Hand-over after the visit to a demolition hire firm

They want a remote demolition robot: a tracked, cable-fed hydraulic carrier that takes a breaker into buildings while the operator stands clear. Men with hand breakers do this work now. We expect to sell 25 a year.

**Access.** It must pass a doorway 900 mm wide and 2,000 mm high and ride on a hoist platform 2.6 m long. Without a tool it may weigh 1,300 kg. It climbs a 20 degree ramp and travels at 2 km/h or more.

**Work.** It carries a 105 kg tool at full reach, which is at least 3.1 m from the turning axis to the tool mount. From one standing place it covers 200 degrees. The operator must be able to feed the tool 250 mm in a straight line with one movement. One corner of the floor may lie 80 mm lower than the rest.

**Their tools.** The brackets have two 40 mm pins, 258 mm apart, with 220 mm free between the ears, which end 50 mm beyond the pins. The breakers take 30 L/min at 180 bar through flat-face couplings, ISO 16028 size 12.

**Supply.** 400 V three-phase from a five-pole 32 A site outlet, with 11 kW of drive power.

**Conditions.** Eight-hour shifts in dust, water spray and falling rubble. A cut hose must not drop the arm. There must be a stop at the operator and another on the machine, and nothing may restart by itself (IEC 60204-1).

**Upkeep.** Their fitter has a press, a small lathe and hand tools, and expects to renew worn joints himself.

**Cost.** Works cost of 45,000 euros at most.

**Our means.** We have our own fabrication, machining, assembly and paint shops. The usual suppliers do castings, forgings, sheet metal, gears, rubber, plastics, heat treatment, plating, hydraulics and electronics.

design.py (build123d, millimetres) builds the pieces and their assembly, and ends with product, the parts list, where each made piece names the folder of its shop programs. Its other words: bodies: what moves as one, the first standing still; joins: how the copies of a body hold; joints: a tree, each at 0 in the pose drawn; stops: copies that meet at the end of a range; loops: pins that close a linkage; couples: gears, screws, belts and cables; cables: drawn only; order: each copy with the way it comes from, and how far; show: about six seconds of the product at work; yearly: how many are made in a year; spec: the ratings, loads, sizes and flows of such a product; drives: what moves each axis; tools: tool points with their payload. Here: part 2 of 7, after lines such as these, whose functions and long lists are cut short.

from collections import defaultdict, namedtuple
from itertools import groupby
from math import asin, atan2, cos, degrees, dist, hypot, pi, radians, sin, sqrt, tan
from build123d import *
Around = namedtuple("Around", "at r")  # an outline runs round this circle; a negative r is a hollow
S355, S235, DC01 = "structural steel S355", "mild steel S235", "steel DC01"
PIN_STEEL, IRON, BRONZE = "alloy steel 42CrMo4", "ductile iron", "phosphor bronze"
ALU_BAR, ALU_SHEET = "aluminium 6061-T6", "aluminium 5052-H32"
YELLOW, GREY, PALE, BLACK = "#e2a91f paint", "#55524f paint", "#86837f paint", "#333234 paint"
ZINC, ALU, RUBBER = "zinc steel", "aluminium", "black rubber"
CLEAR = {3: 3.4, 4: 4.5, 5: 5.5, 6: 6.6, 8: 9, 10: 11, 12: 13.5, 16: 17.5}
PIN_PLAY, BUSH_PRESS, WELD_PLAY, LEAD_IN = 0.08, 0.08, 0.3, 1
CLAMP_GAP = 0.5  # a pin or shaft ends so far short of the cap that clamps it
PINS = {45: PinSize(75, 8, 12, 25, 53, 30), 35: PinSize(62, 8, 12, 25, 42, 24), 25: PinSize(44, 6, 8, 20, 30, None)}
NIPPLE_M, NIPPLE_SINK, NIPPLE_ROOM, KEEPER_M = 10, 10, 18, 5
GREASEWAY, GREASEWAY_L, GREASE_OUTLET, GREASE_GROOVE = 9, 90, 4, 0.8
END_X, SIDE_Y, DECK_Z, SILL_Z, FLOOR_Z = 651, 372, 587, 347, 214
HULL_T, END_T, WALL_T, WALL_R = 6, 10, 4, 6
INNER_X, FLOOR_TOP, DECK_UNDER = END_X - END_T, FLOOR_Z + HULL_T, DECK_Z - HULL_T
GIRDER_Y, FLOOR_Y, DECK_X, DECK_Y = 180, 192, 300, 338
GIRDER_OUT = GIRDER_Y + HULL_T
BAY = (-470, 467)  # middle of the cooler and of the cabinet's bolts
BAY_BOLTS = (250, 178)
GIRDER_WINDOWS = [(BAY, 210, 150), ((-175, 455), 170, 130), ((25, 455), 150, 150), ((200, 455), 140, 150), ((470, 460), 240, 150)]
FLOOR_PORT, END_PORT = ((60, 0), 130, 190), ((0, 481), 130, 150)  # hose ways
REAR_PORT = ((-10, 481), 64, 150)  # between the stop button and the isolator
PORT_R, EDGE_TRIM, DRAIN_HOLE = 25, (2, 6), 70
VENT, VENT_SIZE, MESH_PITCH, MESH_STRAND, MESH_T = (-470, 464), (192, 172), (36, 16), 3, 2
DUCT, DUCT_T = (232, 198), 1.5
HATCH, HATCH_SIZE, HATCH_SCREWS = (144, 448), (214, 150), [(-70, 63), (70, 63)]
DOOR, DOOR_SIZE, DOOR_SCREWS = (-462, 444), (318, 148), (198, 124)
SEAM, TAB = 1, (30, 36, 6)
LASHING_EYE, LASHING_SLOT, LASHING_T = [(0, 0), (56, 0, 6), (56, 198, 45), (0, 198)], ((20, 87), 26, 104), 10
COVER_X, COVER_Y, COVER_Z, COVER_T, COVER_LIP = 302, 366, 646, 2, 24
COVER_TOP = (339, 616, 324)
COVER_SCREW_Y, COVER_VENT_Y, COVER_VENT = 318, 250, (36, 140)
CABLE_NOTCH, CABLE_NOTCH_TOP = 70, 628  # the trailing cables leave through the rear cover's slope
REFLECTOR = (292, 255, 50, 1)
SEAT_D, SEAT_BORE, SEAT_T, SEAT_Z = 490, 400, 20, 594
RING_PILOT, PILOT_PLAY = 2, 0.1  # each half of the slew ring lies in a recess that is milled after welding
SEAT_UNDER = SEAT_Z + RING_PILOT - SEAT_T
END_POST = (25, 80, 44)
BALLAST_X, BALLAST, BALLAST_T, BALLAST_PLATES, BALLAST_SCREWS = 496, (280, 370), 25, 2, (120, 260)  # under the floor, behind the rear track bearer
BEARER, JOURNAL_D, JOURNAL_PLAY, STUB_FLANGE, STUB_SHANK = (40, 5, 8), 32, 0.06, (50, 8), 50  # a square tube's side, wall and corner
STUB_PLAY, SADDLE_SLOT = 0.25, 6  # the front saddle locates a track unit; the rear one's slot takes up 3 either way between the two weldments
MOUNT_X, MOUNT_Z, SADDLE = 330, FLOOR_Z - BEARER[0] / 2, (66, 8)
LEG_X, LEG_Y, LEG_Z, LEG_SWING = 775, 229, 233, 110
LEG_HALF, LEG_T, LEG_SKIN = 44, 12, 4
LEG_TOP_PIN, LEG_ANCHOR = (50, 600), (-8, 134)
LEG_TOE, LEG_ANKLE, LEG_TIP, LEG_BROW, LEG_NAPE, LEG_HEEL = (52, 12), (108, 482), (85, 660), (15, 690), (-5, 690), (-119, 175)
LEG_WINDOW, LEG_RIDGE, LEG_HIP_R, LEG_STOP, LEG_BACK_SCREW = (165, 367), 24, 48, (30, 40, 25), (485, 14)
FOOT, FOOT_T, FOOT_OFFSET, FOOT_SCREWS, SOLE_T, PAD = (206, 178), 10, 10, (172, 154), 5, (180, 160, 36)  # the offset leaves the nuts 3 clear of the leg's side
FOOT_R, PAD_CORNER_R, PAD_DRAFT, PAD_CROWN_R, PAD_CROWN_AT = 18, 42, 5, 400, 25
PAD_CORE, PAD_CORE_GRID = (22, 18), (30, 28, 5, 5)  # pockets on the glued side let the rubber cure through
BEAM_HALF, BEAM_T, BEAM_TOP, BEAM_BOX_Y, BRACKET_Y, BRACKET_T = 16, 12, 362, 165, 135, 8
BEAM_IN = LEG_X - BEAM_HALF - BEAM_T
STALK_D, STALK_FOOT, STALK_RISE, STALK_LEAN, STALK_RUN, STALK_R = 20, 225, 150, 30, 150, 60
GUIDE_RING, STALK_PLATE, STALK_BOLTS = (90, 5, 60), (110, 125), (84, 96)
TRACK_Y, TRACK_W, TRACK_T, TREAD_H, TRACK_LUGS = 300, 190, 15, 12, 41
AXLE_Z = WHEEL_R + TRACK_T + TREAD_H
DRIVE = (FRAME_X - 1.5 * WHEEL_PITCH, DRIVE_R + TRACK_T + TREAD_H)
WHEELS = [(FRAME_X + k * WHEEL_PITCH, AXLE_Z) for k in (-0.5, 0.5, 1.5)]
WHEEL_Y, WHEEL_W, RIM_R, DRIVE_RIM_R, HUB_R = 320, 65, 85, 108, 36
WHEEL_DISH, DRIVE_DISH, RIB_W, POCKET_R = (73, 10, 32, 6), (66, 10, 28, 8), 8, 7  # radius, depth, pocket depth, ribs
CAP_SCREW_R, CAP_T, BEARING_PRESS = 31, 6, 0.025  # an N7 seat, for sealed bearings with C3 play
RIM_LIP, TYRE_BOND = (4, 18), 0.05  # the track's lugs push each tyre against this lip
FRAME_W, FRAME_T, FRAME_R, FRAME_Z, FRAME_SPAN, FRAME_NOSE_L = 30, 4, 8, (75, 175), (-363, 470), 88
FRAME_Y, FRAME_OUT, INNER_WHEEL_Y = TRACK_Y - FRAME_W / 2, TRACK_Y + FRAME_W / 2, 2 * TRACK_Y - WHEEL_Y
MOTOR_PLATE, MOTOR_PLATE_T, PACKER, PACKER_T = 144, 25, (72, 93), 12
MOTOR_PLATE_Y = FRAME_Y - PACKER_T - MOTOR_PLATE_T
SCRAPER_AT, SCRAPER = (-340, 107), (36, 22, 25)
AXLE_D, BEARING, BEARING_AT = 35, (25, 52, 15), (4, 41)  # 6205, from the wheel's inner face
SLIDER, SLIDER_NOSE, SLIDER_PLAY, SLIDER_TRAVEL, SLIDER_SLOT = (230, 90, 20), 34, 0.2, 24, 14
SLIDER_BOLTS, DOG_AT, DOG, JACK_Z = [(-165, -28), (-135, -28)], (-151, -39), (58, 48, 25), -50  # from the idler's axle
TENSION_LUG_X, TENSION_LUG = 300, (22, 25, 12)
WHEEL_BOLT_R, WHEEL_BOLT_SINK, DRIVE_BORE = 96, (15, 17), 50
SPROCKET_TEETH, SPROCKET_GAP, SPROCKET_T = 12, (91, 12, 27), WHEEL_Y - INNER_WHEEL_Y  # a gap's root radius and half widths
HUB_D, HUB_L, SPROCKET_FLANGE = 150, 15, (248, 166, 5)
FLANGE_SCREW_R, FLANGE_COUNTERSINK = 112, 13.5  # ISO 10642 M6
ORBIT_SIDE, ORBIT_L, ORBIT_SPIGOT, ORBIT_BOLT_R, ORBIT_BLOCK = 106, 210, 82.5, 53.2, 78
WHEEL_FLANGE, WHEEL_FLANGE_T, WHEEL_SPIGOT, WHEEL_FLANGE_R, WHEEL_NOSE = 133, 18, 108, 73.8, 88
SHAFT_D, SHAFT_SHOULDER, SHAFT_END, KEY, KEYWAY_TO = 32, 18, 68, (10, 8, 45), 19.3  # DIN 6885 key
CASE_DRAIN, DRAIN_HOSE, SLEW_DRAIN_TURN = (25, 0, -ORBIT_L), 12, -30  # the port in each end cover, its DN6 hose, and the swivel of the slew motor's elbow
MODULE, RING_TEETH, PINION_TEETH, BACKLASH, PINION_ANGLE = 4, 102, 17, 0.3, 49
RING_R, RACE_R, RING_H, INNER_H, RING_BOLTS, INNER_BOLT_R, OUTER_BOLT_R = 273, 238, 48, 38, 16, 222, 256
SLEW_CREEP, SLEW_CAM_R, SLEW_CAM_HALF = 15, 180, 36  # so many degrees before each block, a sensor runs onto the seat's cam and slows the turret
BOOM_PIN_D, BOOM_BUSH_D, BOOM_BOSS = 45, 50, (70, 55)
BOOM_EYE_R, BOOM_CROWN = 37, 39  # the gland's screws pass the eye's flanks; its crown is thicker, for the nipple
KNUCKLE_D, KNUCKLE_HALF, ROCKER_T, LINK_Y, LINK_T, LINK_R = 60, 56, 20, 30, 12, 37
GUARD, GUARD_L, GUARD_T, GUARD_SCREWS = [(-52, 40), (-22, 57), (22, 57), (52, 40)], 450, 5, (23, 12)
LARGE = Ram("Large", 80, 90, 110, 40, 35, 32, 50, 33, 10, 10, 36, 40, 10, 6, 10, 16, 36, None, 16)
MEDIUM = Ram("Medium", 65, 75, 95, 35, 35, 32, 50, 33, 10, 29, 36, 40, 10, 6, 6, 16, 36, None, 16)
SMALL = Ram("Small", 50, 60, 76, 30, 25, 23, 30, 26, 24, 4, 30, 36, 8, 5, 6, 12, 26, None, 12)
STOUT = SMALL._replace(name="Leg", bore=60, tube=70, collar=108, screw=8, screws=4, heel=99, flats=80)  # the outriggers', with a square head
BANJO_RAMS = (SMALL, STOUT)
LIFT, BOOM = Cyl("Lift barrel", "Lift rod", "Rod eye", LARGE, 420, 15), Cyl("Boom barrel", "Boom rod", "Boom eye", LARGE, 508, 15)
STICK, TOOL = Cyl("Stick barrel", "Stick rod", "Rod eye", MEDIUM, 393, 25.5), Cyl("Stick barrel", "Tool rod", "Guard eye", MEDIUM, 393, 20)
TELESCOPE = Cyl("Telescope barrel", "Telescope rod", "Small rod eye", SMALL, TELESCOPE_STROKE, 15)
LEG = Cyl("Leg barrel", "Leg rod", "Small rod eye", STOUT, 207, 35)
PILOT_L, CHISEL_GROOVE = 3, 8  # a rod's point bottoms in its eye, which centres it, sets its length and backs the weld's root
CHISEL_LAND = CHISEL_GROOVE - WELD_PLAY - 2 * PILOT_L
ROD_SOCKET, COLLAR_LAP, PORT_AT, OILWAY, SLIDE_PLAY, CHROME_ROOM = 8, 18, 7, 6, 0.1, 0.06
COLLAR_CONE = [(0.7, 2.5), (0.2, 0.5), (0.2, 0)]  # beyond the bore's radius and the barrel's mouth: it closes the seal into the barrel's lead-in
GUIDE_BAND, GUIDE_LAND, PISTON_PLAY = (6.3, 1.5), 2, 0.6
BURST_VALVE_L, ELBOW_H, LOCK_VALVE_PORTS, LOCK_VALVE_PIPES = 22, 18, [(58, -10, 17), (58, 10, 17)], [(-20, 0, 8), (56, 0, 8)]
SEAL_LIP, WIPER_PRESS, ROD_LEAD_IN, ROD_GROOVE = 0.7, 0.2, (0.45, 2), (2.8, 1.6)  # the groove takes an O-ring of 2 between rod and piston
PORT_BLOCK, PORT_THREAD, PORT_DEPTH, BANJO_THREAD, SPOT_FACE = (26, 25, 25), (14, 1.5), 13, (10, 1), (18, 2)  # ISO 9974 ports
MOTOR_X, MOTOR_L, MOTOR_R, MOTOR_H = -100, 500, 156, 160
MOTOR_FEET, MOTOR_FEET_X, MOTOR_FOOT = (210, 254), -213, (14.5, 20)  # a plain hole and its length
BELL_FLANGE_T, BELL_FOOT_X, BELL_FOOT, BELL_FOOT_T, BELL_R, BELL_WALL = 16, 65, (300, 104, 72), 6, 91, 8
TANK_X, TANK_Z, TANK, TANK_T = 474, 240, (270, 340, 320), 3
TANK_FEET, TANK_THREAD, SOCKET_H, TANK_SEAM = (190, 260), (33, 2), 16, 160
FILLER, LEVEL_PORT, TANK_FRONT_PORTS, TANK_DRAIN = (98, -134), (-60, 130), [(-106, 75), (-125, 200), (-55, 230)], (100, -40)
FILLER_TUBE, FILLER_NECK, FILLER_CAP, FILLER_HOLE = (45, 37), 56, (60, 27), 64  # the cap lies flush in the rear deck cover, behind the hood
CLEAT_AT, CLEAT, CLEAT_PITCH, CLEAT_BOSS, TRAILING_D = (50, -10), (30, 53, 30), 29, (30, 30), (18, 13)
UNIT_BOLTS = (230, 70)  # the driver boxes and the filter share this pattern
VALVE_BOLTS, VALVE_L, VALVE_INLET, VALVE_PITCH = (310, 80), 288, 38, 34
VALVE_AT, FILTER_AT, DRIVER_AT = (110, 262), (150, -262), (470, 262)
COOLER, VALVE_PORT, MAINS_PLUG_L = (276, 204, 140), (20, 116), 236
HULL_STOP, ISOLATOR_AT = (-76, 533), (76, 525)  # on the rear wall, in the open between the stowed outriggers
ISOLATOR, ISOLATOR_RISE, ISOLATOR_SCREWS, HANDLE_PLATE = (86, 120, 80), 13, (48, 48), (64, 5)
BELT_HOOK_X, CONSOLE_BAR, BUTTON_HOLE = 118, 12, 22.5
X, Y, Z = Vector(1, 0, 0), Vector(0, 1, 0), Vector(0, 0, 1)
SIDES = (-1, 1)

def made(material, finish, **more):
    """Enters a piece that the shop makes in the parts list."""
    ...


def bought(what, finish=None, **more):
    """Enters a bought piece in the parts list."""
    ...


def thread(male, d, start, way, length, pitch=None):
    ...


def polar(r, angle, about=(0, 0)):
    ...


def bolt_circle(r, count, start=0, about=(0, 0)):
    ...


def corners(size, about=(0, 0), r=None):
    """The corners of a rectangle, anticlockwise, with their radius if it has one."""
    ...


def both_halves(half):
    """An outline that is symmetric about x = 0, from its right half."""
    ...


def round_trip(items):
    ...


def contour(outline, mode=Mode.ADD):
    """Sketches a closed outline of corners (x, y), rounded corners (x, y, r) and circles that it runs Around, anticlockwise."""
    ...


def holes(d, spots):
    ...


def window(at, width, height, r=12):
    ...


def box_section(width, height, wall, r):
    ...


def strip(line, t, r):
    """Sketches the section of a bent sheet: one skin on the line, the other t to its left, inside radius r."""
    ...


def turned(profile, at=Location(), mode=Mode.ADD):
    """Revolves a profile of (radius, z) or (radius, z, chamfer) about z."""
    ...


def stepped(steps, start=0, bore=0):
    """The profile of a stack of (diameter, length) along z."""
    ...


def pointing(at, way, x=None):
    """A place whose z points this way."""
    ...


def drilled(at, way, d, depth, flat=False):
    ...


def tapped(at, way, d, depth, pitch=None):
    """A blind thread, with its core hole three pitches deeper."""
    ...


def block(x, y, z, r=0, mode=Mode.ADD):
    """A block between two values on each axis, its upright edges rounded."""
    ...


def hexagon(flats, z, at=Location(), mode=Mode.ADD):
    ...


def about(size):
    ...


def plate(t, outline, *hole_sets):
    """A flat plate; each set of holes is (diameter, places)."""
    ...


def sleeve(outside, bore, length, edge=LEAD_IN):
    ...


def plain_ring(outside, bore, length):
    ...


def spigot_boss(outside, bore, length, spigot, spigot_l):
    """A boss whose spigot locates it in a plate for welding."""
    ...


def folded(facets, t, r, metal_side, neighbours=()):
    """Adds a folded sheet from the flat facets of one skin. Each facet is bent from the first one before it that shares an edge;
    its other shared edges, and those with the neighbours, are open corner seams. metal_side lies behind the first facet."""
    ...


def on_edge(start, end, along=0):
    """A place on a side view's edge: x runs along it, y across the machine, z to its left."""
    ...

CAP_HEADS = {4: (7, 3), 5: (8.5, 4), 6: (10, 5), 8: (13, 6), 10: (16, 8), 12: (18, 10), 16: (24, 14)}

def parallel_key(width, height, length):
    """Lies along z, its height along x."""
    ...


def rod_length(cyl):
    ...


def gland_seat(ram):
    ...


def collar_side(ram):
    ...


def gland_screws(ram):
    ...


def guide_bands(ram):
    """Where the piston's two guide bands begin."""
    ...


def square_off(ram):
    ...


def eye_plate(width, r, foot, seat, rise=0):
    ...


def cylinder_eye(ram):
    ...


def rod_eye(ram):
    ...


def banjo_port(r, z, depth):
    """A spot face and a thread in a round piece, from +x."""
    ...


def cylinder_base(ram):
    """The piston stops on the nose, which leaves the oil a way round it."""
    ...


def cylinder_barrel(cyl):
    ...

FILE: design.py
def cylinder_collar(ram):
    """The gland's seat is bored after welding, in line with the barrel."""
    lap, r, seat = (ram.tube + WELD_PLAY) / 2, ram.collar / 2, gland_seat(ram) / 2
    with BuildPart() as piece:
        turned([(lap, -COLLAR_LAP, 0.5), (r, -COLLAR_LAP, 2), (r, ram.gland, 1), (seat, ram.gland, 1.5), (seat, COLLAR_CONE[0][1]),
                *[(ram.bore / 2 + out, z) for out, z in COLLAR_CONE], (lap, 0)])
        square_off(ram)
        for spot in gland_screws(ram):
            tapped((*spot, ram.gland), -Z, ram.screw, 2 * ram.screw + 1)
        if ram in BANJO_RAMS:
            banjo_port(collar_side(ram), PORT_AT + 1, 16)
        else:
            drilled((r, 0, PORT_AT), -X, OILWAY, r / 2)
    return piece.part


def cylinder_gland(ram):
    """Guides the rod; grooves for the O-ring outside and the rod seal inside, and a seat for the wiper."""
    r, rod, seal, top = (gland_seat(ram) - SLIDE_PLAY) / 2, (ram.rod + SLIDE_PLAY) / 2, ram.rod / 2 + 4, ram.gland + ram.flange
    groove, flange = gland_seat(ram) / 2 - 2.5, ram.collar / 2 - 0.5
    with BuildPart() as piece:
        turned([(rod, 0, 0.5), (r - 4, 0), (r - 4, 14), (r, 14, 1), (r, 22), (groove, 22), (groove, 26), (r, 26), (r, ram.gland), (flange, ram.gland), (flange, top, 0.5),
                (seal, top), (seal, top - 5), (rod, top - 5), (rod, 35), (seal, 35), (seal, 28), (rod, 28)])
        square_off(ram)
        for spot in gland_screws(ram):
            drilled((*spot, top), -Z, CLEAR[ram.screw], ram.flange, flat=True)
    return piece.part


def cylinder_piston(ram):
    r, groove, middle = (ram.bore - PISTON_PLAY) / 2, ram.bore / 2 - 5, ram.piston / 2
    head, hole, socket, floor = CAP_HEADS[ram.bolt][0] / 2 + 1, CLEAR[ram.bolt] / 2, (ram.rod + 0.04) / 2, ram.piston - ROD_SOCKET
    low, high, ring = *(floor + (ROD_SOCKET + side * ROD_GROOVE[0]) / 2 for side in SIDES), ram.rod / 2 + ROD_GROOVE[1]
    with BuildPart() as piece:
        turned([(head, 0), (r, 0, 1), (r, middle - 4), (groove, middle - 4), (groove, middle + 4), (r, middle + 4), (r, ram.piston, 1),
                (socket, ram.piston, 0.5), (socket, high), (ring, high), (ring, low), (socket, low),
                (socket, floor), (hole, floor), (hole, ram.bolt + 1), (head, ram.bolt + 1)])
        for z in guide_bands(ram):
            turned(stepped([(ram.bore, GUIDE_BAND[0])], z, ram.bore - 2 * GUIDE_BAND[1]), mode=Mode.SUBTRACT)
    return piece.part


def guide_band(ram):
    width, t = GUIDE_BAND
    with BuildPart() as piece:
        turned(stepped([(ram.bore - SLIDE_PLAY, width - 0.2)], 0.1, ram.bore - 2 * t))
        block((0, ram.bore), about(2), (0, width), mode=Mode.SUBTRACT)
    return piece.part


def bought_band(ram):
    return bought(f"piston guide band {GUIDE_BAND[0]} x {GUIDE_BAND[1]}, bronze-filled PTFE, for a bore of {ram.bore}", "#6b5236 plastic", material="PTFE", grams=5, flexible=True)


def cylinder_rod(cyl):
    """Its outer end is bevelled 45 degrees down to the pilot, and the groove is welded full to the eye and dressed flush: four fifths of the rod's section,
    64 MPa at the lift cylinder's greatest pull."""
    r, (drop, lead), length, pilot = (cyl.ram.rod - CHROME_ROOM) / 2, ROD_LEAD_IN, rod_length(cyl), (cyl.ram.pilot - SLIDE_PLAY) / 2
    with BuildPart() as piece:
        turned([(0, 0), (r - drop, 0), (r, lead), (r, length - r + pilot), (pilot, length), (pilot, length + PILOT_L, 0.5), (0, length + PILOT_L)])
        tapped((0, 0, 0), Z, cyl.ram.bolt, 28)
    return piece.part


def lip_seal(running_d, seated_d, width):
    """Its lip is drawn free, into the face that it runs on."""
    run, seat = running_d / 2, seated_d / 2
    lip = SEAL_LIP if run > seat else -SEAL_LIP
    with BuildPart() as piece:
        turned([(seat, 0), (run - 2 * lip, 0), (run + lip, width * 0.4), (run + lip, width * 0.6), (run - 2 * lip, width), (seat, width)])
    return piece.part


def o_ring(bore, cord):
    with BuildPart() as piece:
        Torus((bore + cord) / 2, cord / 2)
    return piece.part


@made(S355, BLACK)
def make_eye():
    return cylinder_eye(LARGE)


@made(S355, BLACK)
def make_rod_eye():
    return rod_eye(LARGE)


@made(S355, BLACK)
def make_boom_eye():
    """The nipple in its crown greases the solid boom pin"""
    crown = (0, BOOM_CROWN, LARGE.eye_w / 2)
    with BuildPart() as piece:
        add(eye_plate(LARGE.eye_w, BOOM_EYE_R, LARGE.foot, BOOM_BUSH_D, BOOM_CROWN - BOOM_EYE_R))
        block(about(CHISEL_GROOVE), (-LARGE.foot, PILOT_L - LARGE.foot), (0, LARGE.eye_w), mode=Mode.SUBTRACT)
        drilled(crown, -Y, GREASEWAY, BOOM_EYE_R)
        drilled(crown, -Y, NIPPLE_M, SPOT_FACE[1] + 7, flat=True)
        drilled(crown, -Y, *SPOT_FACE, flat=True)
    return piece.part


@made(S355, BLACK)
def make_guard_eye():
    with BuildPart() as piece:
        add(rod_eye(MEDIUM))
        for side in SIDES:
            tapped((MEDIUM.eye_r, -GUARD_SCREWS[0], MEDIUM.eye_w / 2 + side * GUARD_SCREWS[1]), -X, 8, 12)
    return piece.part


@made(S355, BLACK)
def make_small_eye():
    return cylinder_eye(SMALL)


@made(S355, BLACK)
def make_small_rod_eye():
    return rod_eye(SMALL)


def port_block_blank():
    width, height, length = PORT_BLOCK
    return plate(length, [(-3, -width / 2), (height, -width / 2, 4), (height, width / 2, 4), (-3, width / 2)], (LARGE.collar, [(-LARGE.collar / 2, 0)]))


@made(S355, BLACK)
def make_port_block():
    """Its saddle touches the cylinder at x = 0; the port opens along z."""
    _, height, length = PORT_BLOCK
    with BuildPart() as piece:
        add(port_block_blank())
        tapped((height / 2, 0, length), -Z, PORT_THREAD[0], PORT_DEPTH, PORT_THREAD[1])
        drilled((-1, 0, PORT_AT), X, OILWAY, height / 2)
    return piece.part


PORT_STUD = [thread(True, PORT_THREAD[0], (0, 0, 0), -Z, 10, PORT_THREAD[1])]
BANJO_STUD = [thread(True, BANJO_THREAD[0], (0, 0, 0), -Z, 8, BANJO_THREAD[1])]


@bought("hose-burst valve M14x1.5, set to shut at 1.5 times its cylinder's greatest flow", ZINC, material="steel", grams=50,
        threads=[*PORT_STUD, thread(False, PORT_THREAD[0], (0, 0, BURST_VALVE_L), -Z, 12, PORT_THREAD[1])])
def make_burst_valve():
    """Screwed straight into the port, it traps the cylinder's oil if the hose is cut."""
    with BuildPart() as piece:
        turned(stepped([(PORT_THREAD[0], 10)], -10))
        hexagon(19, (0, BURST_VALVE_L))
        drilled((0, 0, BURST_VALVE_L), -Z, PORT_THREAD[0], 12, flat=True)
        Hole(OILWAY / 2)
    return piece.part


@bought("swivel elbow M14x1.5 with hose ferrule", ZINC, material="steel", grams=85, threads=PORT_STUD)
def make_elbow():
    with BuildPart() as piece:
        turned(stepped([(PORT_THREAD[0], 10), (15, ELBOW_H + 8)], -10))
        hexagon(19, (0, 7))
        turned(stepped([(13, 28), (19, 28)]), pointing((0, 0, ELBOW_H), X))
        hexagon(19, (12, 24), pointing((0, 0, ELBOW_H), X))
        drilled((0, 0, -10), Z, OILWAY, ELBOW_H + 11)
        drilled((56, 0, ELBOW_H), -X, OILWAY - 1, 56)
    return piece.part


@bought("straight hose end M14x1.5 with ferrule", ZINC, material="steel", grams=55, threads=PORT_STUD)
def make_hose_stem():
    with BuildPart() as piece:
        turned(stepped([(PORT_THREAD[0], 10), (13, 16), (19, 28)], -10))
        hexagon(19, (0, 10))
        Hole(OILWAY / 2)
    return piece.part


@bought("banjo fitting M10x1 with hollow screw", ZINC, material="steel", grams=35, threads=BANJO_STUD)
def make_banjo():
    with BuildPart() as piece:
        turned(stepped([(BANJO_THREAD[0], 8), (17, 13)], -8))
        turned(stepped([(9, 24)]), pointing((0, 0, 8), X))
        drilled((0, 0, -8), Z, 5, 17)
        drilled((24, 0, 8), -X, 4, 24)
    return piece.part


@bought("double load-holding valve, 35 MPa, banjo-mounted on M10x1", ZINC, material="steel", grams=340, threads=BANJO_STUD)
def make_lock_valve():
    """Stands on the base port and takes both hoses; a steel pipe leads from either end to the rod's port, and the other end is capped"""
    with BuildPart() as piece:
        turned(stepped([(BANJO_THREAD[0], 8), (17, 3)], -8))
        block((-12, 48), about(32), (3, 23), 2)
        hexagon(14, (23, 28))
        for x, y, z in LOCK_VALVE_PORTS + LOCK_VALVE_PIPES:
            turned(stepped([(9, 12)]), pointing((x, y, z), X * -x))
            drilled((x, y, z), X * -x, 4, 12)
        drilled((0, 0, -8), Z, 5, 17)
    return piece.part


@made(S355, BLACK)
def make_large_base():
    return cylinder_base(LARGE)


@made(S355, BLACK)
def make_large_collar():
    return cylinder_collar(LARGE)


@made(IRON, "blackened steel")
def make_large_gland():
    return cylinder_gland(LARGE)


@made(IRON, "steel")
def make_large_piston():
    return cylinder_piston(LARGE)


@bought(f"piston seal {LARGE.bore} x {LARGE.bore - 10} x 7", RUBBER, material="rubber NBR", grams=9)
def make_large_piston_seal():
    return lip_seal(LARGE.bore, LARGE.bore - 10, 7)


@bought_band(LARGE)
def make_large_guide_band():
    return guide_band(LARGE)


@bought(f"rod seal {LARGE.rod} x {LARGE.rod + 8} x 6", RUBBER, material="rubber NBR", grams=4)
def make_large_rod_seal():
    return lip_seal(LARGE.rod, LARGE.rod + 8, 6)


@bought(f"press-in rod wiper {LARGE.rod} x {LARGE.rod + 8} x 5", RUBBER, material="rubber NBR", grams=6)
def make_large_wiper():
    return lip_seal(LARGE.rod, LARGE.rod + 8 + WIPER_PRESS, 5)


@bought(f"ORING {gland_seat(LARGE) - 5}x3")
def make_large_o_ring():
    return o_ring(gland_seat(LARGE) - 5, 3)


@bought(f"ORING {LARGE.rod}x2")
def make_large_rod_o_ring():
    return o_ring(LARGE.rod, 2)


@made(S355, BLACK)
def make_medium_base():
    return cylinder_base(MEDIUM)


@made(S355, BLACK)
def make_medium_collar():
    return cylinder_collar(MEDIUM)


@made(IRON, "blackened steel")
def make_medium_gland():
    return cylinder_gland(MEDIUM)


@made(IRON, "steel")
def make_medium_piston():
    return cylinder_piston(MEDIUM)


@bought(f"piston seal {MEDIUM.bore} x {MEDIUM.bore - 10} x 7", RUBBER, material="rubber NBR", grams=9)
def make_medium_piston_seal():
    return lip_seal(MEDIUM.bore, MEDIUM.bore - 10, 7)


@bought_band(MEDIUM)
def make_medium_guide_band():
    return guide_band(MEDIUM)


@bought(f"rod seal {MEDIUM.rod} x {MEDIUM.rod + 8} x 6", RUBBER, material="rubber NBR", grams=4)
def make_medium_rod_seal():
    return lip_seal(MEDIUM.rod, MEDIUM.rod + 8, 6)


@bought(f"press-in rod wiper {MEDIUM.rod} x {MEDIUM.rod + 8} x 5", RUBBER, material="rubber NBR", grams=6)
def make_medium_wiper():
    return lip_seal(MEDIUM.rod, MEDIUM.rod + 8 + WIPER_PRESS, 5)


@bought(f"ORING {gland_seat(MEDIUM) - 5}x3")
def make_medium_o_ring():
    return o_ring(gland_seat(MEDIUM) - 5, 3)


@bought(f"ORING {MEDIUM.rod}x2")
def make_medium_rod_o_ring():
    return o_ring(MEDIUM.rod, 2)


@made(S355, BLACK)
def make_small_base():
    return cylinder_base(SMALL)


@made(S355, BLACK)
def make_small_collar():
    return cylinder_collar(SMALL)


@made(IRON, "blackened steel")
def make_small_gland():
    return cylinder_gland(SMALL)


@made(IRON, "steel")
def make_small_piston():
    return cylinder_piston(SMALL)


@bought(f"piston seal {SMALL.bore} x {SMALL.bore - 10} x 7", RUBBER, material="rubber NBR", grams=9)
def make_small_piston_seal():
    return lip_seal(SMALL.bore, SMALL.bore - 10, 7)


@bought_band(SMALL)
def make_small_guide_band():
    return guide_band(SMALL)


@bought(f"rod seal {SMALL.rod} x {SMALL.rod + 8} x 6", RUBBER, material="rubber NBR", grams=4)
def make_small_rod_seal():
    return lip_seal(SMALL.rod, SMALL.rod + 8, 6)


@bought(f"press-in rod wiper {SMALL.rod} x {SMALL.rod + 8} x 5", RUBBER, material="rubber NBR", grams=6)
def make_small_wiper():
    return lip_seal(SMALL.rod, SMALL.rod + 8 + WIPER_PRESS, 5)


@bought(f"ORING {gland_seat(SMALL) - 5}x3")
def make_small_o_ring():
    return o_ring(gland_seat(SMALL) - 5, 3)


@bought(f"ORING {SMALL.rod}x2")
def make_small_rod_o_ring():
    return o_ring(SMALL.rod, 2)


@made(S355, BLACK)
def make_leg_eye():
    return cylinder_eye(STOUT)


@made(S355, BLACK)
def make_leg_base():
    return cylinder_base(STOUT)


@made(S355, BLACK)
def make_leg_collar():
    return cylinder_collar(STOUT)


@made(IRON, "blackened steel")
def make_leg_gland():
    return cylinder_gland(STOUT)


@made(IRON, "steel")
def make_leg_piston():
    return cylinder_piston(STOUT)


@bought(f"piston seal {STOUT.bore} x {STOUT.bore - 10} x 7", RUBBER, material="rubber NBR", grams=9)
def make_leg_piston_seal():
    return lip_seal(STOUT.bore, STOUT.bore - 10, 7)


@bought_band(STOUT)
def make_leg_guide_band():
    return guide_band(STOUT)


@bought(f"ORING {gland_seat(STOUT) - 5}x3")
def make_leg_o_ring():
    return o_ring(gland_seat(STOUT) - 5, 3)


@made(S355, BLACK)
def make_lift_barrel():
    return cylinder_barrel(LIFT)


@made(S355, "chrome")
def make_lift_rod():
    return cylinder_rod(LIFT)


@made(S355, BLACK)
def make_boom_barrel():
    return cylinder_barrel(BOOM)


@made(S355, "chrome")
def make_boom_rod():
    """Too long for the lathe, it is milled to a chisel point for the same full weld; the point bottoms in a groove of the eye"""
    r, (drop, lead), tip = (LARGE.rod - CHROME_ROOM) / 2, ROD_LEAD_IN, rod_length(BOOM) + PILOT_L
    with BuildPart() as piece:
        turned([(0, 0), (r - drop, 0), (r, lead), (r, tip), (0, tip)])
        with BuildSketch(Plane.XZ) as bevels:
            contour([(CHISEL_LAND / 2, tip), (CHISEL_LAND / 2 + r, tip - r), (CHISEL_LAND / 2 + r, tip)])
            mirror(about=Plane.YZ)
        extrude(bevels.sketch, amount=r + 1, both=True, mode=Mode.SUBTRACT)
        tapped((0, 0, 0), Z, LARGE.bolt, 28)
    return piece.part


@made(S355, BLACK)
def make_stick_barrel():
    return cylinder_barrel(STICK)


@made(S355, "chrome")
def make_stick_rod():
    return cylinder_rod(STICK)


@made(S355, BLACK)
def make_telescope_barrel():
    return cylinder_barrel(TELESCOPE)


@made(S355, "chrome")
def make_telescope_rod():
    return cylinder_rod(TELESCOPE)


@made(S355, BLACK)
def make_leg_barrel():
    return cylinder_barrel(LEG)


@made(S355, "chrome")
def make_leg_rod():
    return cylinder_rod(LEG)


@made(S355, "chrome")
def make_tool_rod():
    return cylinder_rod(TOOL)


# ================================================================ chassis
MOTOR_MOUNTS = corners(MOTOR_FEET, (MOTOR_X + MOTOR_FEET_X, 0))
BELL_MOUNTS = [(MOTOR_X + BELL_FOOT_X, side * MOTOR_FEET[1] / 2) for side in SIDES]
END_POSTS = both_halves([(GIRDER_Y - END_POST[0] / 2, z) for z in (FLOOR_TOP + END_POST[1] / 2, DECK_Z - COVER_LIP - END_POST[1] / 2)])
END_BOLTS = [(y, z + s * END_POST[2] / 2) for y, z in END_POSTS for s in SIDES]
TANK_BOLTS = corners(TANK_FEET, (TANK_X, 0))
BALLAST_BOLTS = corners(BALLAST_SCREWS, (TANK_X, 0))  # between the tank's feet
SILL_BOLTS = {-1: corners(UNIT_BOLTS, FILTER_AT), 1: corners(VALVE_BOLTS, VALVE_AT) + corners(UNIT_BOLTS, DRIVER_AT)}
COVER_SCREW_X, COVER_SCREW_Z = COVER_X - COVER_LIP + 9, DECK_Z - COVER_LIP + 9


@made(S355, GREY)
def make_floor():
    with BuildPart() as piece:
        with BuildSketch():
            Rectangle(2 * INNER_X, 2 * FLOOR_Y)
            window(*FLOOR_PORT, PORT_R)
            holes(CLEAR[12], MOTOR_MOUNTS + BELL_MOUNTS)
            holes(CLEAR[10], TANK_BOLTS)
            holes(CLEAR[8], BALLAST_BOLTS)
            holes(DRAIN_HOLE, [(TANK_X + TANK_DRAIN[0], TANK_DRAIN[1])])
        extrude(amount=HULL_T)
    return piece.part


@made(S235, GREY)
def make_ballast_plate():
    """Its holes leave the tank's bolts and drain plug within reach"""
    return plate(BALLAST_T, corners(BALLAST, (BALLAST_X, 0), 10), (CLEAR[8], BALLAST_BOLTS), (30, TANK_BOLTS),
                 (DRAIN_HOLE, [(TANK_X + TANK_DRAIN[0], TANK_DRAIN[1])]))


@made(S355, GREY)
def make_girder():
    """Carries the slew ring's seat in its notch"""
    notch_x, notch_z = 170, SEAT_UNDER
    with BuildPart() as piece:
        with BuildSketch():
            contour(both_halves([(INNER_X, FLOOR_TOP), (INNER_X, DECK_UNDER), (notch_x, DECK_UNDER), (notch_x, notch_z)]))
            for opening in GIRDER_WINDOWS:
                window(*opening, 25)
            holes(CLEAR[8], corners(BAY_BOLTS, BAY))
        extrude(amount=HULL_T)
    return piece.part


def sponson(side, openings):
    """The side wall over a track, with its floor and its top flange."""
    with BuildPart() as piece:
        with BuildSketch(Plane.YZ):
            strip([(side * y, z) for y, z in ((GIRDER_OUT, SILL_Z), (SIDE_Y, SILL_Z), (SIDE_Y, DECK_Z), (DECK_Y, DECK_Z))], side * WALL_T, WALL_R)
        extrude(amount=INNER_X, both=True)
        with BuildSketch(Plane.XZ.offset(-side * SIDE_Y)):
            for at, size in openings:
                contour(corners(size, at, 8))
        extrude(amount=WALL_T, both=True, mode=Mode.SUBTRACT)
        for spot in SILL_BOLTS[side]:
            drilled((*spot, SILL_Z), Z, CLEAR[8], WALL_T, flat=True)
    return piece.part


@made(S235, GREY)
def make_left_sponson():
    return sponson(-1, [(VENT, VENT_SIZE), (HATCH, HATCH_SIZE)])


@made(S235, GREY)
def make_right_sponson():
    return sponson(1, [(DOOR, DOOR_SIZE), (HATCH, HATCH_SIZE)])


def end_wall(port):
    edge_r = WALL_R + WALL_T
    with BuildPart() as piece:
        with BuildSketch():
            contour(both_halves([(FLOOR_Y, FLOOR_Z), (FLOOR_Y, SILL_Z, 6), (SIDE_Y, SILL_Z, edge_r), (SIDE_Y, DECK_Z, edge_r)]))
            window(*port, PORT_R)
            holes(6, [(side * COVER_SCREW_Y, COVER_SCREW_Z) for side in SIDES])
            holes(CLEAR[12], END_BOLTS)
        extrude(amount=END_T)
    return piece.part


@made(S355, GREY)
def make_end_wall():
    return end_wall(END_PORT)


@made(S355, GREY)
def make_rear_wall():
    """Carries the machine's own stop button and its isolator"""
    with BuildPart() as piece:
        add(end_wall(REAR_PORT))
        for d, spots in ((BUTTON_HOLE, [HULL_STOP, ISOLATOR_AT]), (CLEAR[5], corners(ISOLATOR_SCREWS, ISOLATOR_AT))):
            with Locations(*spots):
                Hole(d / 2)
    return piece.part


@made(S355, GREY)
def make_end_post():
    """The end frames are bolted to these, so that the power pack can slide in"""
    side, length, pitch = END_POST
    return plate(side, corners((side, length)), (12, [(0, s * pitch / 2) for s in SIDES]))


@made(S355, GREY)
def make_deck():
    return plate(HULL_T, corners((2 * DECK_X, 2 * DECK_Y)), (SEAT_D + WELD_PLAY, [(0, 0)]), (6, corners((2 * COVER_SCREW_X, 2 * COVER_SCREW_Y))))


SEAT_JIG_HOLES = bolt_circle(INNER_BOLT_R, 4, 2.5 * 360 / RING_BOLTS)  # they hold it on the mill

def ring_seat_blank():
    """The cam in its bore lies where the pinion never comes."""
    cam = [polar(SEAT_D, PINION_ANGLE + 180 + side * SLEW_CAM_HALF) for side in SIDES]
    with BuildPart() as piece:
        with BuildSketch():
            Circle(SEAT_D / 2)
            holes(SEAT_BORE, [(0, 0)])
            contour([(0, 0), *cam])
            Circle(SEAT_D / 2, mode=Mode.INTERSECT)
            holes(2 * SLEW_CAM_R, [(0, 0)])
            holes(12, bolt_circle(INNER_BOLT_R, RING_BOLTS))
            holes(CLEAR[6], SEAT_JIG_HOLES)
        extrude(amount=SEAT_T)
    return piece.part


@made(S355, GREY)
def make_ring_seat():
    with BuildPart() as piece:
        add(ring_seat_blank())
        drilled((0, 0, SEAT_T), -Z, 2 * RACE_R + PILOT_PLAY, RING_PILOT, flat=True)
    return piece.part


@made(S355, GREY)
def make_lashing_eye():
    with BuildPart() as piece:
        with BuildSketch():
            contour(LASHING_EYE)
            window(*LASHING_SLOT, 11)
        extrude(amount=LASHING_T)
    return piece.part


@made(DC01, GREY)
def make_vent_mesh():
    (px, py), (w, h) = MESH_PITCH, VENT_SIZE
    scale_down = 1 - MESH_STRAND * hypot(px, py) / (px * py)
    a, b = px / 2 * scale_down, py / 2 * scale_down
    columns, rows = int(w / px), int(h / py)
    with BuildPart() as piece:
        with BuildSketch():
            Rectangle(w + px, h + 1.5 * py)
            with Locations(*[(i * px / 2, j * py / 2) for i in range(-columns, columns + 1) for j in range(-rows, rows + 1) if (i + j) % 2 == 0]):
                Polygon((a, 0), (0, b), (-a, 0), (0, -b), mode=Mode.SUBTRACT)
        extrude(amount=MESH_T)
    return piece.part


@made(DC01, GREY)
def make_cooler_duct_half():
    """Leads all of the cooler's air out through the mesh; fresh air comes in by the hose ways and passes the motor"""
    x, y = DUCT[0] / 2, DUCT[1] / 2
    with BuildPart() as piece:
        with BuildSketch():
            strip([(x, 0), (x, y), (-x, y), (-x, 0)], -DUCT_T, DUCT_T)
        extrude(amount=SIDE_Y - WALL_T - GIRDER_OUT - COOLER[2] - SEAM)
    return piece.part


@made(S235, GREY)
def make_screw_tab():
    """Welded behind an opening's edge; the hatch lies on it."""
    width, length, t = TAB
    return plate(t, corners((width, length), (0, length / 2 - 12), 4), (6, [(0, 0)]))


@made(S235, GREY)
def make_hatch():
    return plate(WALL_T, corners([v - 2 * SEAM for v in HATCH_SIZE], r=7), (CLEAR[6], HATCH_SCREWS))


@made(S235, GREY)
def make_cabinet_hatch():
    return plate(WALL_T, corners([v - 2 * SEAM for v in DOOR_SIZE], r=7), (CLEAR[6], corners(DOOR_SCREWS)))


def deck_cover_facets():
    """The top, its four slopes, the lip on the end wall and the flange on the deck."""
    near, far, top_y = COVER_TOP
    base_z, end_x = DECK_Z + COVER_T, END_X + COVER_T
    top = [(near, -top_y, COVER_Z), (far, -top_y, COVER_Z), (far, top_y, COVER_Z), (near, top_y, COVER_Z)]
    base = [(COVER_X, -COVER_Y, base_z), (end_x, -COVER_Y, base_z), (end_x, COVER_Y, base_z), (COVER_X, COVER_Y, base_z)]
    slopes = [[a, b, d, c] for (a, b), (c, d) in zip(round_trip(top), round_trip(base))]
    lip = [base[1], base[2], (end_x, COVER_Y, DECK_Z - COVER_LIP), (end_x, -COVER_Y, DECK_Z - COVER_LIP)]
    flange = [base[3], base[0], (COVER_X - COVER_LIP, -COVER_Y, base_z), (COVER_X - COVER_LIP, COVER_Y, base_z)]
    return top, *slopes, lip, flange


@made(DC01, GREY)
def make_deck_cover():
    top, left, outer, right, inner, lip, flange = deck_cover_facets()
    with BuildPart() as piece:
        folded([top, outer, inner, lip, flange], COVER_T, 2 * COVER_T, (COVER_X, 0, 0), [left, right])
        for side in SIDES:
            drilled((COVER_SCREW_X, side * COVER_SCREW_Y, DECK_Z + COVER_T), -Z, CLEAR[6], COVER_T)
            drilled((END_X + COVER_T, side * COVER_SCREW_Y, COVER_SCREW_Z), -X, CLEAR[6], COVER_T)
    return piece.part


@made(DC01, GREY)
def make_rear_deck_cover():
    """Air comes in through the opening in its inner slope. It lifts off the trailing cables, and has a hole for the filler cap"""
    foot, brow = (COVER_X, DECK_Z + COVER_T), (COVER_TOP[0], COVER_Z)
    heel, nape = (END_X + COVER_T, DECK_Z + COVER_T), (COVER_TOP[1], COVER_Z)
    notch = dist(heel, nape) * (CABLE_NOTCH_TOP - heel[1]) / (nape[1] - heel[1])
    with BuildPart() as piece:
        add(make_deck_cover())
        with BuildSketch(Plane(on_edge(foot, brow, dist(foot, brow) / 2))):
            contour(corners(COVER_VENT, (0, COVER_VENT_Y), 4))
        extrude(amount=2 * COVER_T, both=True, mode=Mode.SUBTRACT)
        drilled((TANK_X + FILLER[0], FILLER[1], COVER_Z), -Z, FILLER_HOLE, COVER_T, flat=True)
        with BuildSketch(Plane(on_edge(heel, nape))):
            contour(corners((2 * notch, CABLE_NOTCH), (0, CLEAT_AT[1]), 12))
        extrude(amount=COVER_LIP, both=True, mode=Mode.SUBTRACT)
    return piece.part


@made(DC01, GREY)
def make_deck_cover_side():
    top, left, outer, _, inner, *_ = deck_cover_facets()
    with BuildPart() as piece:
        folded([left], COVER_T, COVER_T, (COVER_X, 0, 0), [top, outer, inner])
    return piece.part


@bought("self-adhesive red reflector panel", "#c23a4a plastic", material="acrylic", grams=16)
def make_reflector():
    low, high, height, t = REFLECTOR
    return plate(t, both_halves([(low / 2, -height / 2, 3), (high / 2, height / 2, 3)]))


@made(S355, GREY)
def make_track_bearer():
    side, wall, r = BEARER
    with BuildPart() as piece:
        with BuildSketch(Plane.XZ):
            box_section(side, side, wall, r)
        extrude(amount=FRAME_Y - STUB_FLANGE[1], both=True)
    return piece.part


@made(PIN_STEEL, GREY)
def make_bearer_stub():
    """Its journal carries a track unit, which the screw draws against the flange"""
    shank, flange, journal = (BEARER[0] - 2 * BEARER[1] - WELD_PLAY) / 2, STUB_FLANGE[0] / 2, (JOURNAL_D - STUB_PLAY) / 2
    back, end = -STUB_FLANGE[1], FRAME_W - CLAMP_GAP
    with BuildPart() as piece:
        turned([(0, back - STUB_SHANK), (shank, back - STUB_SHANK, LEAD_IN), (shank, back), (flange, back), (flange, 0, 0.5), (journal, 0), (journal, end, LEAD_IN), (0, end)])
        tapped((0, 0, end), -Z, 16, 27)
    return piece.part


@made(S355, GREY)
def make_beam_plate():
    pivot, anchor = (LEG_Y, LEG_Z), (LEG_Y + LEG_ANCHOR[0], LEG_Z + LEG_ANCHOR[1])
    half = [(BEAM_BOX_Y, FLOOR_Z), Around(pivot, 42), Around(anchor, 30), (BEAM_BOX_Y + 10, BEAM_TOP, 15)]
    return plate(BEAM_T, both_halves(half), (KNUCKLE_D + WELD_PLAY, both_halves([pivot])), (25, both_halves([anchor])))


@made(S355, GREY)
def make_rear_beam_plate():
    with BuildPart() as piece:
        add(make_beam_plate())
        with Locations(*corners(STALK_BOLTS, (0, STALK_FOOT + STALK_PLATE[1] / 2))):
            Hole(8 / 2)
    return piece.part


@made(S355, BLACK)
def make_stalk_plate():
    return plate(HULL_T, corners(STALK_PLATE, r=5), (CLEAR[8], corners(STALK_BOLTS)))


@made(S355, GREY)
def make_beam_flange():
    return plate(HULL_T, corners((2 * BEAM_BOX_Y, 2 * BEAM_HALF)))


@made(S355, GREY)
def make_beam_bracket():
    """Joins the outrigger beam to the end wall."""
    half, low, top = BRACKET_Y, FLOOR_Z + 8, BEAM_TOP - 16
    with BuildPart() as piece:
        with BuildSketch():
            strip([(half, low), (half, top), (-half, top), (-half, low)], BRACKET_T, 18)
        extrude(amount=BEAM_IN - END_X)
    return piece.part


@made(S355, GREY)
def make_leg_stop():
    """The stowed outrigger rests against it"""
    return plate(LEG_STOP[2], corners(LEG_STOP[:2], r=3))


@made(S355, GREY)
def make_beam_boss():
    return sleeve(KNUCKLE_D, PINS[35].seat, 2 * LEG_HALF - 2)


STALK_BEND = polar(STALK_R, 180 - STALK_LEAN, (STALK_R, STALK_RISE))
STALK_TOP = polar(STALK_RUN, 90 - STALK_LEAN, STALK_BEND)


@made(S355, BLACK)
def make_cable_stalk():
    with BuildPart() as piece:
        with BuildLine(Plane.XZ):
            Line((0, 0), (0, STALK_RISE))
            TangentArc((0, STALK_RISE), STALK_BEND, tangent=(0, 1))
            Line(STALK_BEND, STALK_TOP)
        with BuildSketch():
            Circle(STALK_D / 2)
        sweep()
    return piece.part


@made(S235, BLACK)
def make_cable_ring():
    d, wall, length = GUIDE_RING
    return sleeve(d, d - 2 * wall, length, 1.5)


# ================================================================ outriggers
@made(S355, GREY)
def make_leg_side():
    outline = [Around((0, 0), LEG_HIP_R), LEG_TOE, LEG_ANKLE, LEG_TIP, (*LEG_BROW, LEG_SKIN), LEG_NAPE, (*LEG_HEEL, 8), (-48, 145, 20)]
    return plate(LEG_T, outline, (55 + WELD_PLAY, [(0, 0)]), (35 + WELD_PLAY, [LEG_TOP_PIN]), (28, [LEG_ANCHOR]))


LEG_BACK_HALF = LEG_HALF + LEG_T - SEAM
LEG_SCREW_AT = pointing((*LEG_BACK_SCREW, LEG_RIDGE * (1 - LEG_BACK_SCREW[1] / LEG_BACK_HALF)), (0, LEG_RIDGE, LEG_BACK_HALF))


@made(S235, GREY)
def make_leg_back():
    with BuildPart() as piece:
        with BuildSketch(Plane.YZ):
            strip([(-LEG_BACK_HALF, 0), (0, LEG_RIDGE), (LEG_BACK_HALF, 0)], LEG_SKIN, 8)
        extrude(amount=dist(LEG_HEEL, LEG_NAPE) - 14)
        turned(stepped([(6, LEG_SKIN + 2)], -1), LEG_SCREW_AT, Mode.SUBTRACT)
    return piece.part


@made(S355, GREY)
def make_leg_shin():
    return plate(LEG_SKIN, corners((LEG_WINDOW[0], 2 * LEG_HALF), (LEG_WINDOW[0] / 2, 0)))


@made(S355, GREY)
def make_leg_cuff():
    length = round(dist(LEG_TOE, LEG_ANKLE)) - LEG_WINDOW[1] - 1
    return plate(LEG_SKIN, corners((length, 2 * LEG_HALF), (length / 2, 0)))


@made(S355, GREY)
def make_leg_tip():
    half, nape, ridge = LEG_HALF + LEG_T, LEG_NAPE[0] - 5, LEG_NAPE[0] - 6 - LEG_RIDGE
    start = on_edge(LEG_TIP, LEG_BROW, LEG_SKIN).position
    with BuildPart() as piece:
        with BuildSketch(Plane.XZ):
            strip([(start.X, start.Z), LEG_BROW, (ridge, LEG_BROW[1])], -LEG_SKIN, LEG_SKIN)
        extrude(amount=half, both=True)
        with BuildSketch():
            contour([(LEG_ANKLE[0], -half), (LEG_ANKLE[0], half), (nape, half, 10), (ridge, 0, 14), (nape, -half, 10)])
        extrude(amount=LEG_BROW[1] + 2 * LEG_SKIN, mode=Mode.INTERSECT)
    return piece.part


@made(S355, GREY)
def make_leg_boss():
    return spigot_boss(78, 35, 8, 55, LEG_T)


@made(S355, GREY)
def make_ankle_boss():
    return spigot_boss(44, 25, LEG_HALF - BEAM_HALF, 35, LEG_T)


@made(S355, GREY)
def make_foot_plate():
    return plate(FOOT_T, corners(FOOT, r=FOOT_R), (CLEAR[10], corners(FOOT_SCREWS)))


@made(S235, "#8a7b68 paint")
def make_sole_plate():
    return plate(SOLE_T, corners(FOOT, r=FOOT_R), (CLEAR[10], corners(FOOT_SCREWS)))


@made("rubber NR", "#4b4840 rubber")
def make_foot_pad():
    """The leg turns through 12 degrees as it lifts the machine; the pad rolls on its crown all that way, and never stands on an edge."""
    with BuildPart() as piece:
        with BuildSketch():
            RectangleRounded(*PAD[:2], PAD_CORNER_R)
        extrude(amount=PAD[2] + 1, taper=PAD_DRAFT)
        with BuildSketch(Plane.XZ), Locations((PAD_CROWN_AT, PAD[2] - PAD_CROWN_R)):
            Circle(PAD_CROWN_R)
        extrude(amount=PAD[1], both=True, mode=Mode.INTERSECT)
        with BuildSketch(), GridLocations(*PAD_CORE_GRID):
            Circle(PAD_CORE[0] / 2)
        extrude(amount=PAD_CORE[1], taper=2, mode=Mode.SUBTRACT)
    return piece.part


# ================================================================ track units
ORBIT_BOLTS = bolt_circle(ORBIT_BOLT_R, 4, 45)
ORBIT = "orbital hydraulic motor 250 cm3 with spring brake, counterbalance valve and case drain port"
KEY_AT = Pos(SHAFT_D / 2 - 5, 0, (SHAFT_SHOULDER + SHAFT_END) / 2)
WHEEL_BOLTS = bolt_circle(WHEEL_BOLT_R, SPROCKET_TEETH, 180 / SPROCKET_TEETH)
SPROCKET_FLANGE_SCREWS = bolt_circle(FLANGE_SCREW_R, SPROCKET_TEETH, 180 / SPROCKET_TEETH)
WHEEL_MOTOR = "orbital hydraulic wheel motor 250 cm3, tapered roller bearings for 15 kN at mid-shaft, with spring brake, counterbalance valve and case drain port"
WHEEL_MOTOR_BOLTS = bolt_circle(WHEEL_FLANGE_R, 4, 45)
SHAFT_TIP, WHEEL_MOTOR_Y = SHAFT_END - CLAMP_GAP, WHEEL_Y - HUB_L - SHAFT_SHOULDER
WHEEL_FLANGE_Z, FRAME_MIDDLE = MOTOR_PLATE_Y - WHEEL_MOTOR_Y, sum(FRAME_Z) / 2
SLOT_ENDS = [(WHEELS[2][0] + x + side * SLIDER_TRAVEL / 2, AXLE_Z + z) for side, (x, z) in zip(SIDES, SLIDER_BOLTS)]
SHAFT_THREAD = [thread(False, 10, (0, 0, SHAFT_TIP), -Z, 22)]
DRAIN_THREAD = [thread(False, PORT_THREAD[0], CASE_DRAIN, Z, PORT_DEPTH, PORT_THREAD[1])]


@bought(ORBIT, BLACK, material="cast iron", grams=14500, threads=[thread(False, 12, (*spot, 0), -Z, 22) for spot in ORBIT_BOLTS] + DRAIN_THREAD)
def make_orbital_motor():
    with BuildPart() as piece:
        block(about(ORBIT_SIDE), about(ORBIT_SIDE), (-28, 0), 14)
        turned(stepped([(96, 40), (104, 60), (92, 25), (102, ORBIT_L - 125), (ORBIT_SPIGOT - 0.05, 6)], -ORBIT_L))
        block((0, ORBIT_BLOCK), about(70), (-ORBIT_L + 4, -ORBIT_L + 64), 5)
        drilled((0, 0, 6), -Z, 35.1, 66, flat=True)
        drilled(CASE_DRAIN, Z, PORT_THREAD[0], PORT_DEPTH, flat=True)
        for spot in ORBIT_BOLTS:
            drilled((*spot, 0), -Z, 12, 22, flat=True)
    return piece.part


@bought(ORBIT, "steel", material="steel", grams=850, threads=SHAFT_THREAD)
def make_orbital_shaft():
    with BuildPart() as piece:
        turned([(0, -60), (17.5, -60), (17.5, 7), (20, 7), (20, SHAFT_SHOULDER), (SHAFT_D / 2 - 0.01, SHAFT_SHOULDER), (SHAFT_D / 2 - 0.01, SHAFT_TIP, 1), (0, SHAFT_TIP)])
        add(KEY_AT * parallel_key(*KEY), mode=Mode.SUBTRACT)
        drilled((0, 0, SHAFT_TIP), -Z, 10, 22, flat=True)
    return piece.part


@bought(WHEEL_MOTOR, BLACK, material="cast iron", grams=15500, threads=DRAIN_THREAD)
def make_wheel_motor():
    """Its bearing nose reaches into the sprocket, so that the wheel's load and the track's pull act within the shaft's length."""
    back = WHEEL_FLANGE_Z - WHEEL_FLANGE_T
    with BuildPart() as piece:
        block(about(WHEEL_FLANGE), about(WHEEL_FLANGE), (back, WHEEL_FLANGE_Z), 14)
        turned(stepped([(96, 40), (104, 60), (92, 25), (102, ORBIT_L + back - 125)], -ORBIT_L))
        turned(stepped([(WHEEL_SPIGOT - 0.05, 8), (WHEEL_NOSE, -WHEEL_FLANGE_Z - 2)], WHEEL_FLANGE_Z))
        block((0, ORBIT_BLOCK), about(70), (-ORBIT_L + 4, -ORBIT_L + 64), 5)
        drilled((0, 0, 6), -Z, 35.1, 66, flat=True)
        drilled(CASE_DRAIN, Z, PORT_THREAD[0], PORT_DEPTH, flat=True)
        for spot in WHEEL_MOTOR_BOLTS:
            drilled((*spot, back), Z, CLEAR[12], WHEEL_FLANGE_T, flat=True)
    return piece.part


@bought(WHEEL_MOTOR, "steel", material="steel", grams=850, threads=SHAFT_THREAD)
def make_wheel_motor_shaft():
    return make_orbital_shaft()


@bought("parallel key DIN 6885 A 10x8x45", "steel", material="steel", grams=27)
def make_shaft_key():
    return parallel_key(*KEY)


@made(S355, ZINC)
def make_shaft_washer():
    return plain_ring(40, CLEAR[10], 4)


def track_beam(side):
    """The box between the two rows of wheels; its inner wall is slotted for the idler's clamp bolts."""
    (front, z), (rear, _) = SLOT_ENDS
    with BuildPart() as piece:
        with BuildSketch(Plane.YZ.offset(FRAME_SPAN[0] + FRAME_NOSE_L)):
            box_section(FRAME_W, FRAME_Z[1] - FRAME_Z[0], FRAME_T, FRAME_R)
        extrude(amount=FRAME_SPAN[1] - FRAME_SPAN[0] - FRAME_NOSE_L)
        for x, _ in WHEELS[:2]:
            drilled((x, -FRAME_W / 2, AXLE_Z - FRAME_MIDDLE), Y, AXLE_D, FRAME_W)
        with BuildSketch(Plane.XZ), Locations(((front + rear) / 2, z - FRAME_MIDDLE)):
            SlotCenterToCenter(rear - front, SLIDER_SLOT)
        extrude(amount=side * FRAME_W, mode=Mode.SUBTRACT)
    return piece.part


@made(S355, GREY)
def make_left_track_beam():
    return track_beam(-1)


@made(S355, GREY)
def make_right_track_beam():
    return track_beam(1)


@made(S355, GREY)
def make_track_beam_nose():
    """The beam is solid where the frame plate and the front saddle load it"""
    return plate(FRAME_NOSE_L, corners((FRAME_W, FRAME_Z[1] - FRAME_Z[0]), r=FRAME_R))


@made(S355, GREY)
def make_frame_packer():
    """Sets the frame plate inboard of the sprocket"""
    return plate(PACKER_T, corners(PACKER, (FRAME_SPAN[0] + PACKER[0] / 2, FRAME_Z[0] + PACKER[1] / 2), 3))


@made(S355, GREY)
def make_frame_plate():
    """Carries the wheel motor"""
    front, rear, low, high = FRAME_SPAN[0], FRAME_SPAN[0] + PACKER[0], FRAME_Z[0], FRAME_Z[0] + PACKER[1]
    nose_low, _, back_high, nose_high = corners((MOTOR_PLATE, MOTOR_PLATE), DRIVE, 20)
    outline = [(rear, low, 5), (rear, high, 5), (front, high, 30), back_high, nose_high, nose_low, (front, low)]
    return plate(MOTOR_PLATE_T, outline, (WHEEL_SPIGOT + WELD_PLAY, [DRIVE]), (12, bolt_circle(WHEEL_FLANGE_R, 4, 45, DRIVE)))


@made(S355, GREY)
def make_scraper_block():
    """Its bolt ends just short of the drive tyre, and knocks the mud off it."""
    height, width, length = SCRAPER
    return plate(length, both_halves([(height / 2, -width / 2), (height / 2, width / 2, 5)]), (12, [(0, 0)]))


@made(S355, GREY)
def make_mount_saddle():
    (length, toe), foot = SADDLE, FRAME_Z[1] - MOUNT_Z
    outline = [(length / 2, foot), (length / 2, foot + toe), Around((0, 0), STUB_FLANGE[0] / 2), (-length / 2, foot + toe), (-length / 2, foot)]
    return plate(FRAME_W, outline, (JOURNAL_D, [(0, 0)]))


def slotted_saddle_blank():
    (length, toe), foot = SADDLE, FRAME_Z[1] - MOUNT_Z
    return plate(FRAME_W, both_halves([((length + SADDLE_SLOT) / 2, foot), ((length + SADDLE_SLOT) / 2, foot + toe), Around((SADDLE_SLOT / 2, 0), STUB_FLANGE[0] / 2)]))


@made(S355, GREY)
def make_slotted_saddle():
    with BuildPart() as piece:
        add(slotted_saddle_blank())
        with BuildSketch():
            SlotCenterToCenter(SADDLE_SLOT, JOURNAL_D)
        extrude(amount=FRAME_W, mode=Mode.SUBTRACT)
    return piece.part


@made(S355, YELLOW)
def make_mount_collar():
    with BuildPart() as piece:
        turned([(CLEAR[16] / 2, 0), (19.5, 0), (19.5, 20, 2), (13, 20, 1), (13, 6), (CLEAR[16] / 2, 6)])
    return piece.part


@made(S355, GREY)
def make_wheel_axle():
    """Carries a wheel on each side of the track's lugs."""
    shank, seat, face = (AXLE_D - WELD_PLAY) / 2, BEARING[0] / 2 + 0.005, WHEEL_Y - TRACK_Y
    end = face + BEARING_AT[1] + BEARING[2] - CLAMP_GAP
    half = [(shank, face + 1), (15.5, face + 1), (15.5, face + BEARING_AT[0]), (seat, face + BEARING_AT[0]), (seat, end, LEAD_IN), (0, end)]
    with BuildPart() as piece:
        turned([(r, -z, *edge) for r, z, *edge in half[::-1]] + half)
        for side in SIDES:
            tapped((0, 0, side * end), Z * -side, 10, 19)
    return piece.part


@made(S355, GREY)
def make_idler_slider():
    """Slides in the track beam, and bears up against its roof; z runs along the idler's axle"""
    (length, height, width), top = SLIDER, FRAME_Z[1] - FRAME_T - SLIDER_PLAY - AXLE_Z
    with BuildPart() as piece:
        with BuildSketch(Plane.YZ.offset(SLIDER_NOSE)):
            contour(corners((height, width), (top - height / 2, width / 2), FRAME_R - FRAME_T))
        extrude(amount=-length)
        drilled((0, 0, 0), Z, AXLE_D, width)
        for spot in SLIDER_BOLTS:
            drilled((*spot, 0), Z, 12, width)
    return piece.part


@made(S355, GREY)
def make_tension_dog():
    """Bolted to the slider through the beam's slot: its jack screw tensions the track, and the two bolts then clamp it"""
    with BuildPart() as piece:
        add(tension_dog_blank())
        tapped((DOG_AT[0] - DOG[0] / 2, JACK_Z, DOG[2] / 2), X, 12, 34)
        for spot in SLIDER_BOLTS:
            drilled((*spot, 0), Z, CLEAR[12], DOG[2])
    return piece.part


def tension_dog_blank():
    return plate(DOG[2], corners(DOG[:2], DOG_AT, 2))


@made(S355, GREY)
def make_tension_lug():
    return plate(TENSION_LUG[2], corners(TENSION_LUG[:2]))


def wheel_pockets(dish):
    """The pockets between a wheel's ribs."""
    rim, _, _, ribs = dish
    with BuildSketch(Plane.XY.offset(WHEEL_W)) as pockets:
        Circle(rim - 1)
        Circle(HUB_R + 1, mode=Mode.SUBTRACT)
        with PolarLocations(rim / 2, ribs):
            Rectangle(rim, RIB_W, mode=Mode.SUBTRACT)
        fillet(pockets.vertices(), POCKET_R)
    return pockets.sketch


def wheel_face(dish):
    """Sinks the dish and its pockets into a wheel, and taps it for the hub cap."""
    rim, depth, pocket_depth, _ = dish
    turned(stepped([(2 * rim, depth)], WHEEL_W - depth, 2 * HUB_R), mode=Mode.SUBTRACT)
    extrude(wheel_pockets(dish), amount=-pocket_depth, mode=Mode.SUBTRACT)
    for spot in bolt_circle(CAP_SCREW_R, 3):
        tapped((*spot, WHEEL_W), -Z, 4, 8)


def rim_profile(r):
    """The tyre's seat, and the lip at the wheel's face."""
    seat, step = r - RIM_LIP[0], WHEEL_W - RIM_LIP[1]
    return [(seat, 0, 1.5), (seat, step), (r, step), (r, WHEEL_W, 1.5)]


@made(ALU_BAR, ALU)
def make_road_wheel():
    seat, inner, outer = (BEARING[1] - BEARING_PRESS) / 2, BEARING_AT[0] + BEARING[2], BEARING_AT[1]
    with BuildPart() as piece:
        turned([(seat, 0, 1), *rim_profile(RIM_R), (seat, WHEEL_W, 0.5), (seat, outer), (seat - 3, outer), (seat - 3, inner), (seat, inner)])
        wheel_face(WHEEL_DISH)
    return piece.part


@made(ALU_BAR, ALU)
def make_drive_wheel():
    with BuildPart() as piece:
        turned([(DRIVE_BORE / 2, 0, 1), *rim_profile(DRIVE_RIM_R), (DRIVE_BORE / 2, WHEEL_W, 0.5)])
        wheel_face(DRIVE_DISH)
        for spot in WHEEL_BOLTS:
            drilled((*spot, WHEEL_W), -Z, CLEAR[8], WHEEL_W)
            drilled((*spot, WHEEL_W), -Z, *WHEEL_BOLT_SINK, flat=True)
    return piece.part


@made(ALU_BAR, ALU)
def make_hub_cap():
    with BuildPart() as piece:
        turned([(0, 3), (12, 3), (12, 0), (HUB_R, 0), (HUB_R, CAP_T, 1), (0, CAP_T)])
        for spot in bolt_circle(CAP_SCREW_R, 3):
            drilled((*spot, 0), Z, CLEAR[4], CAP_T)
    return piece.part
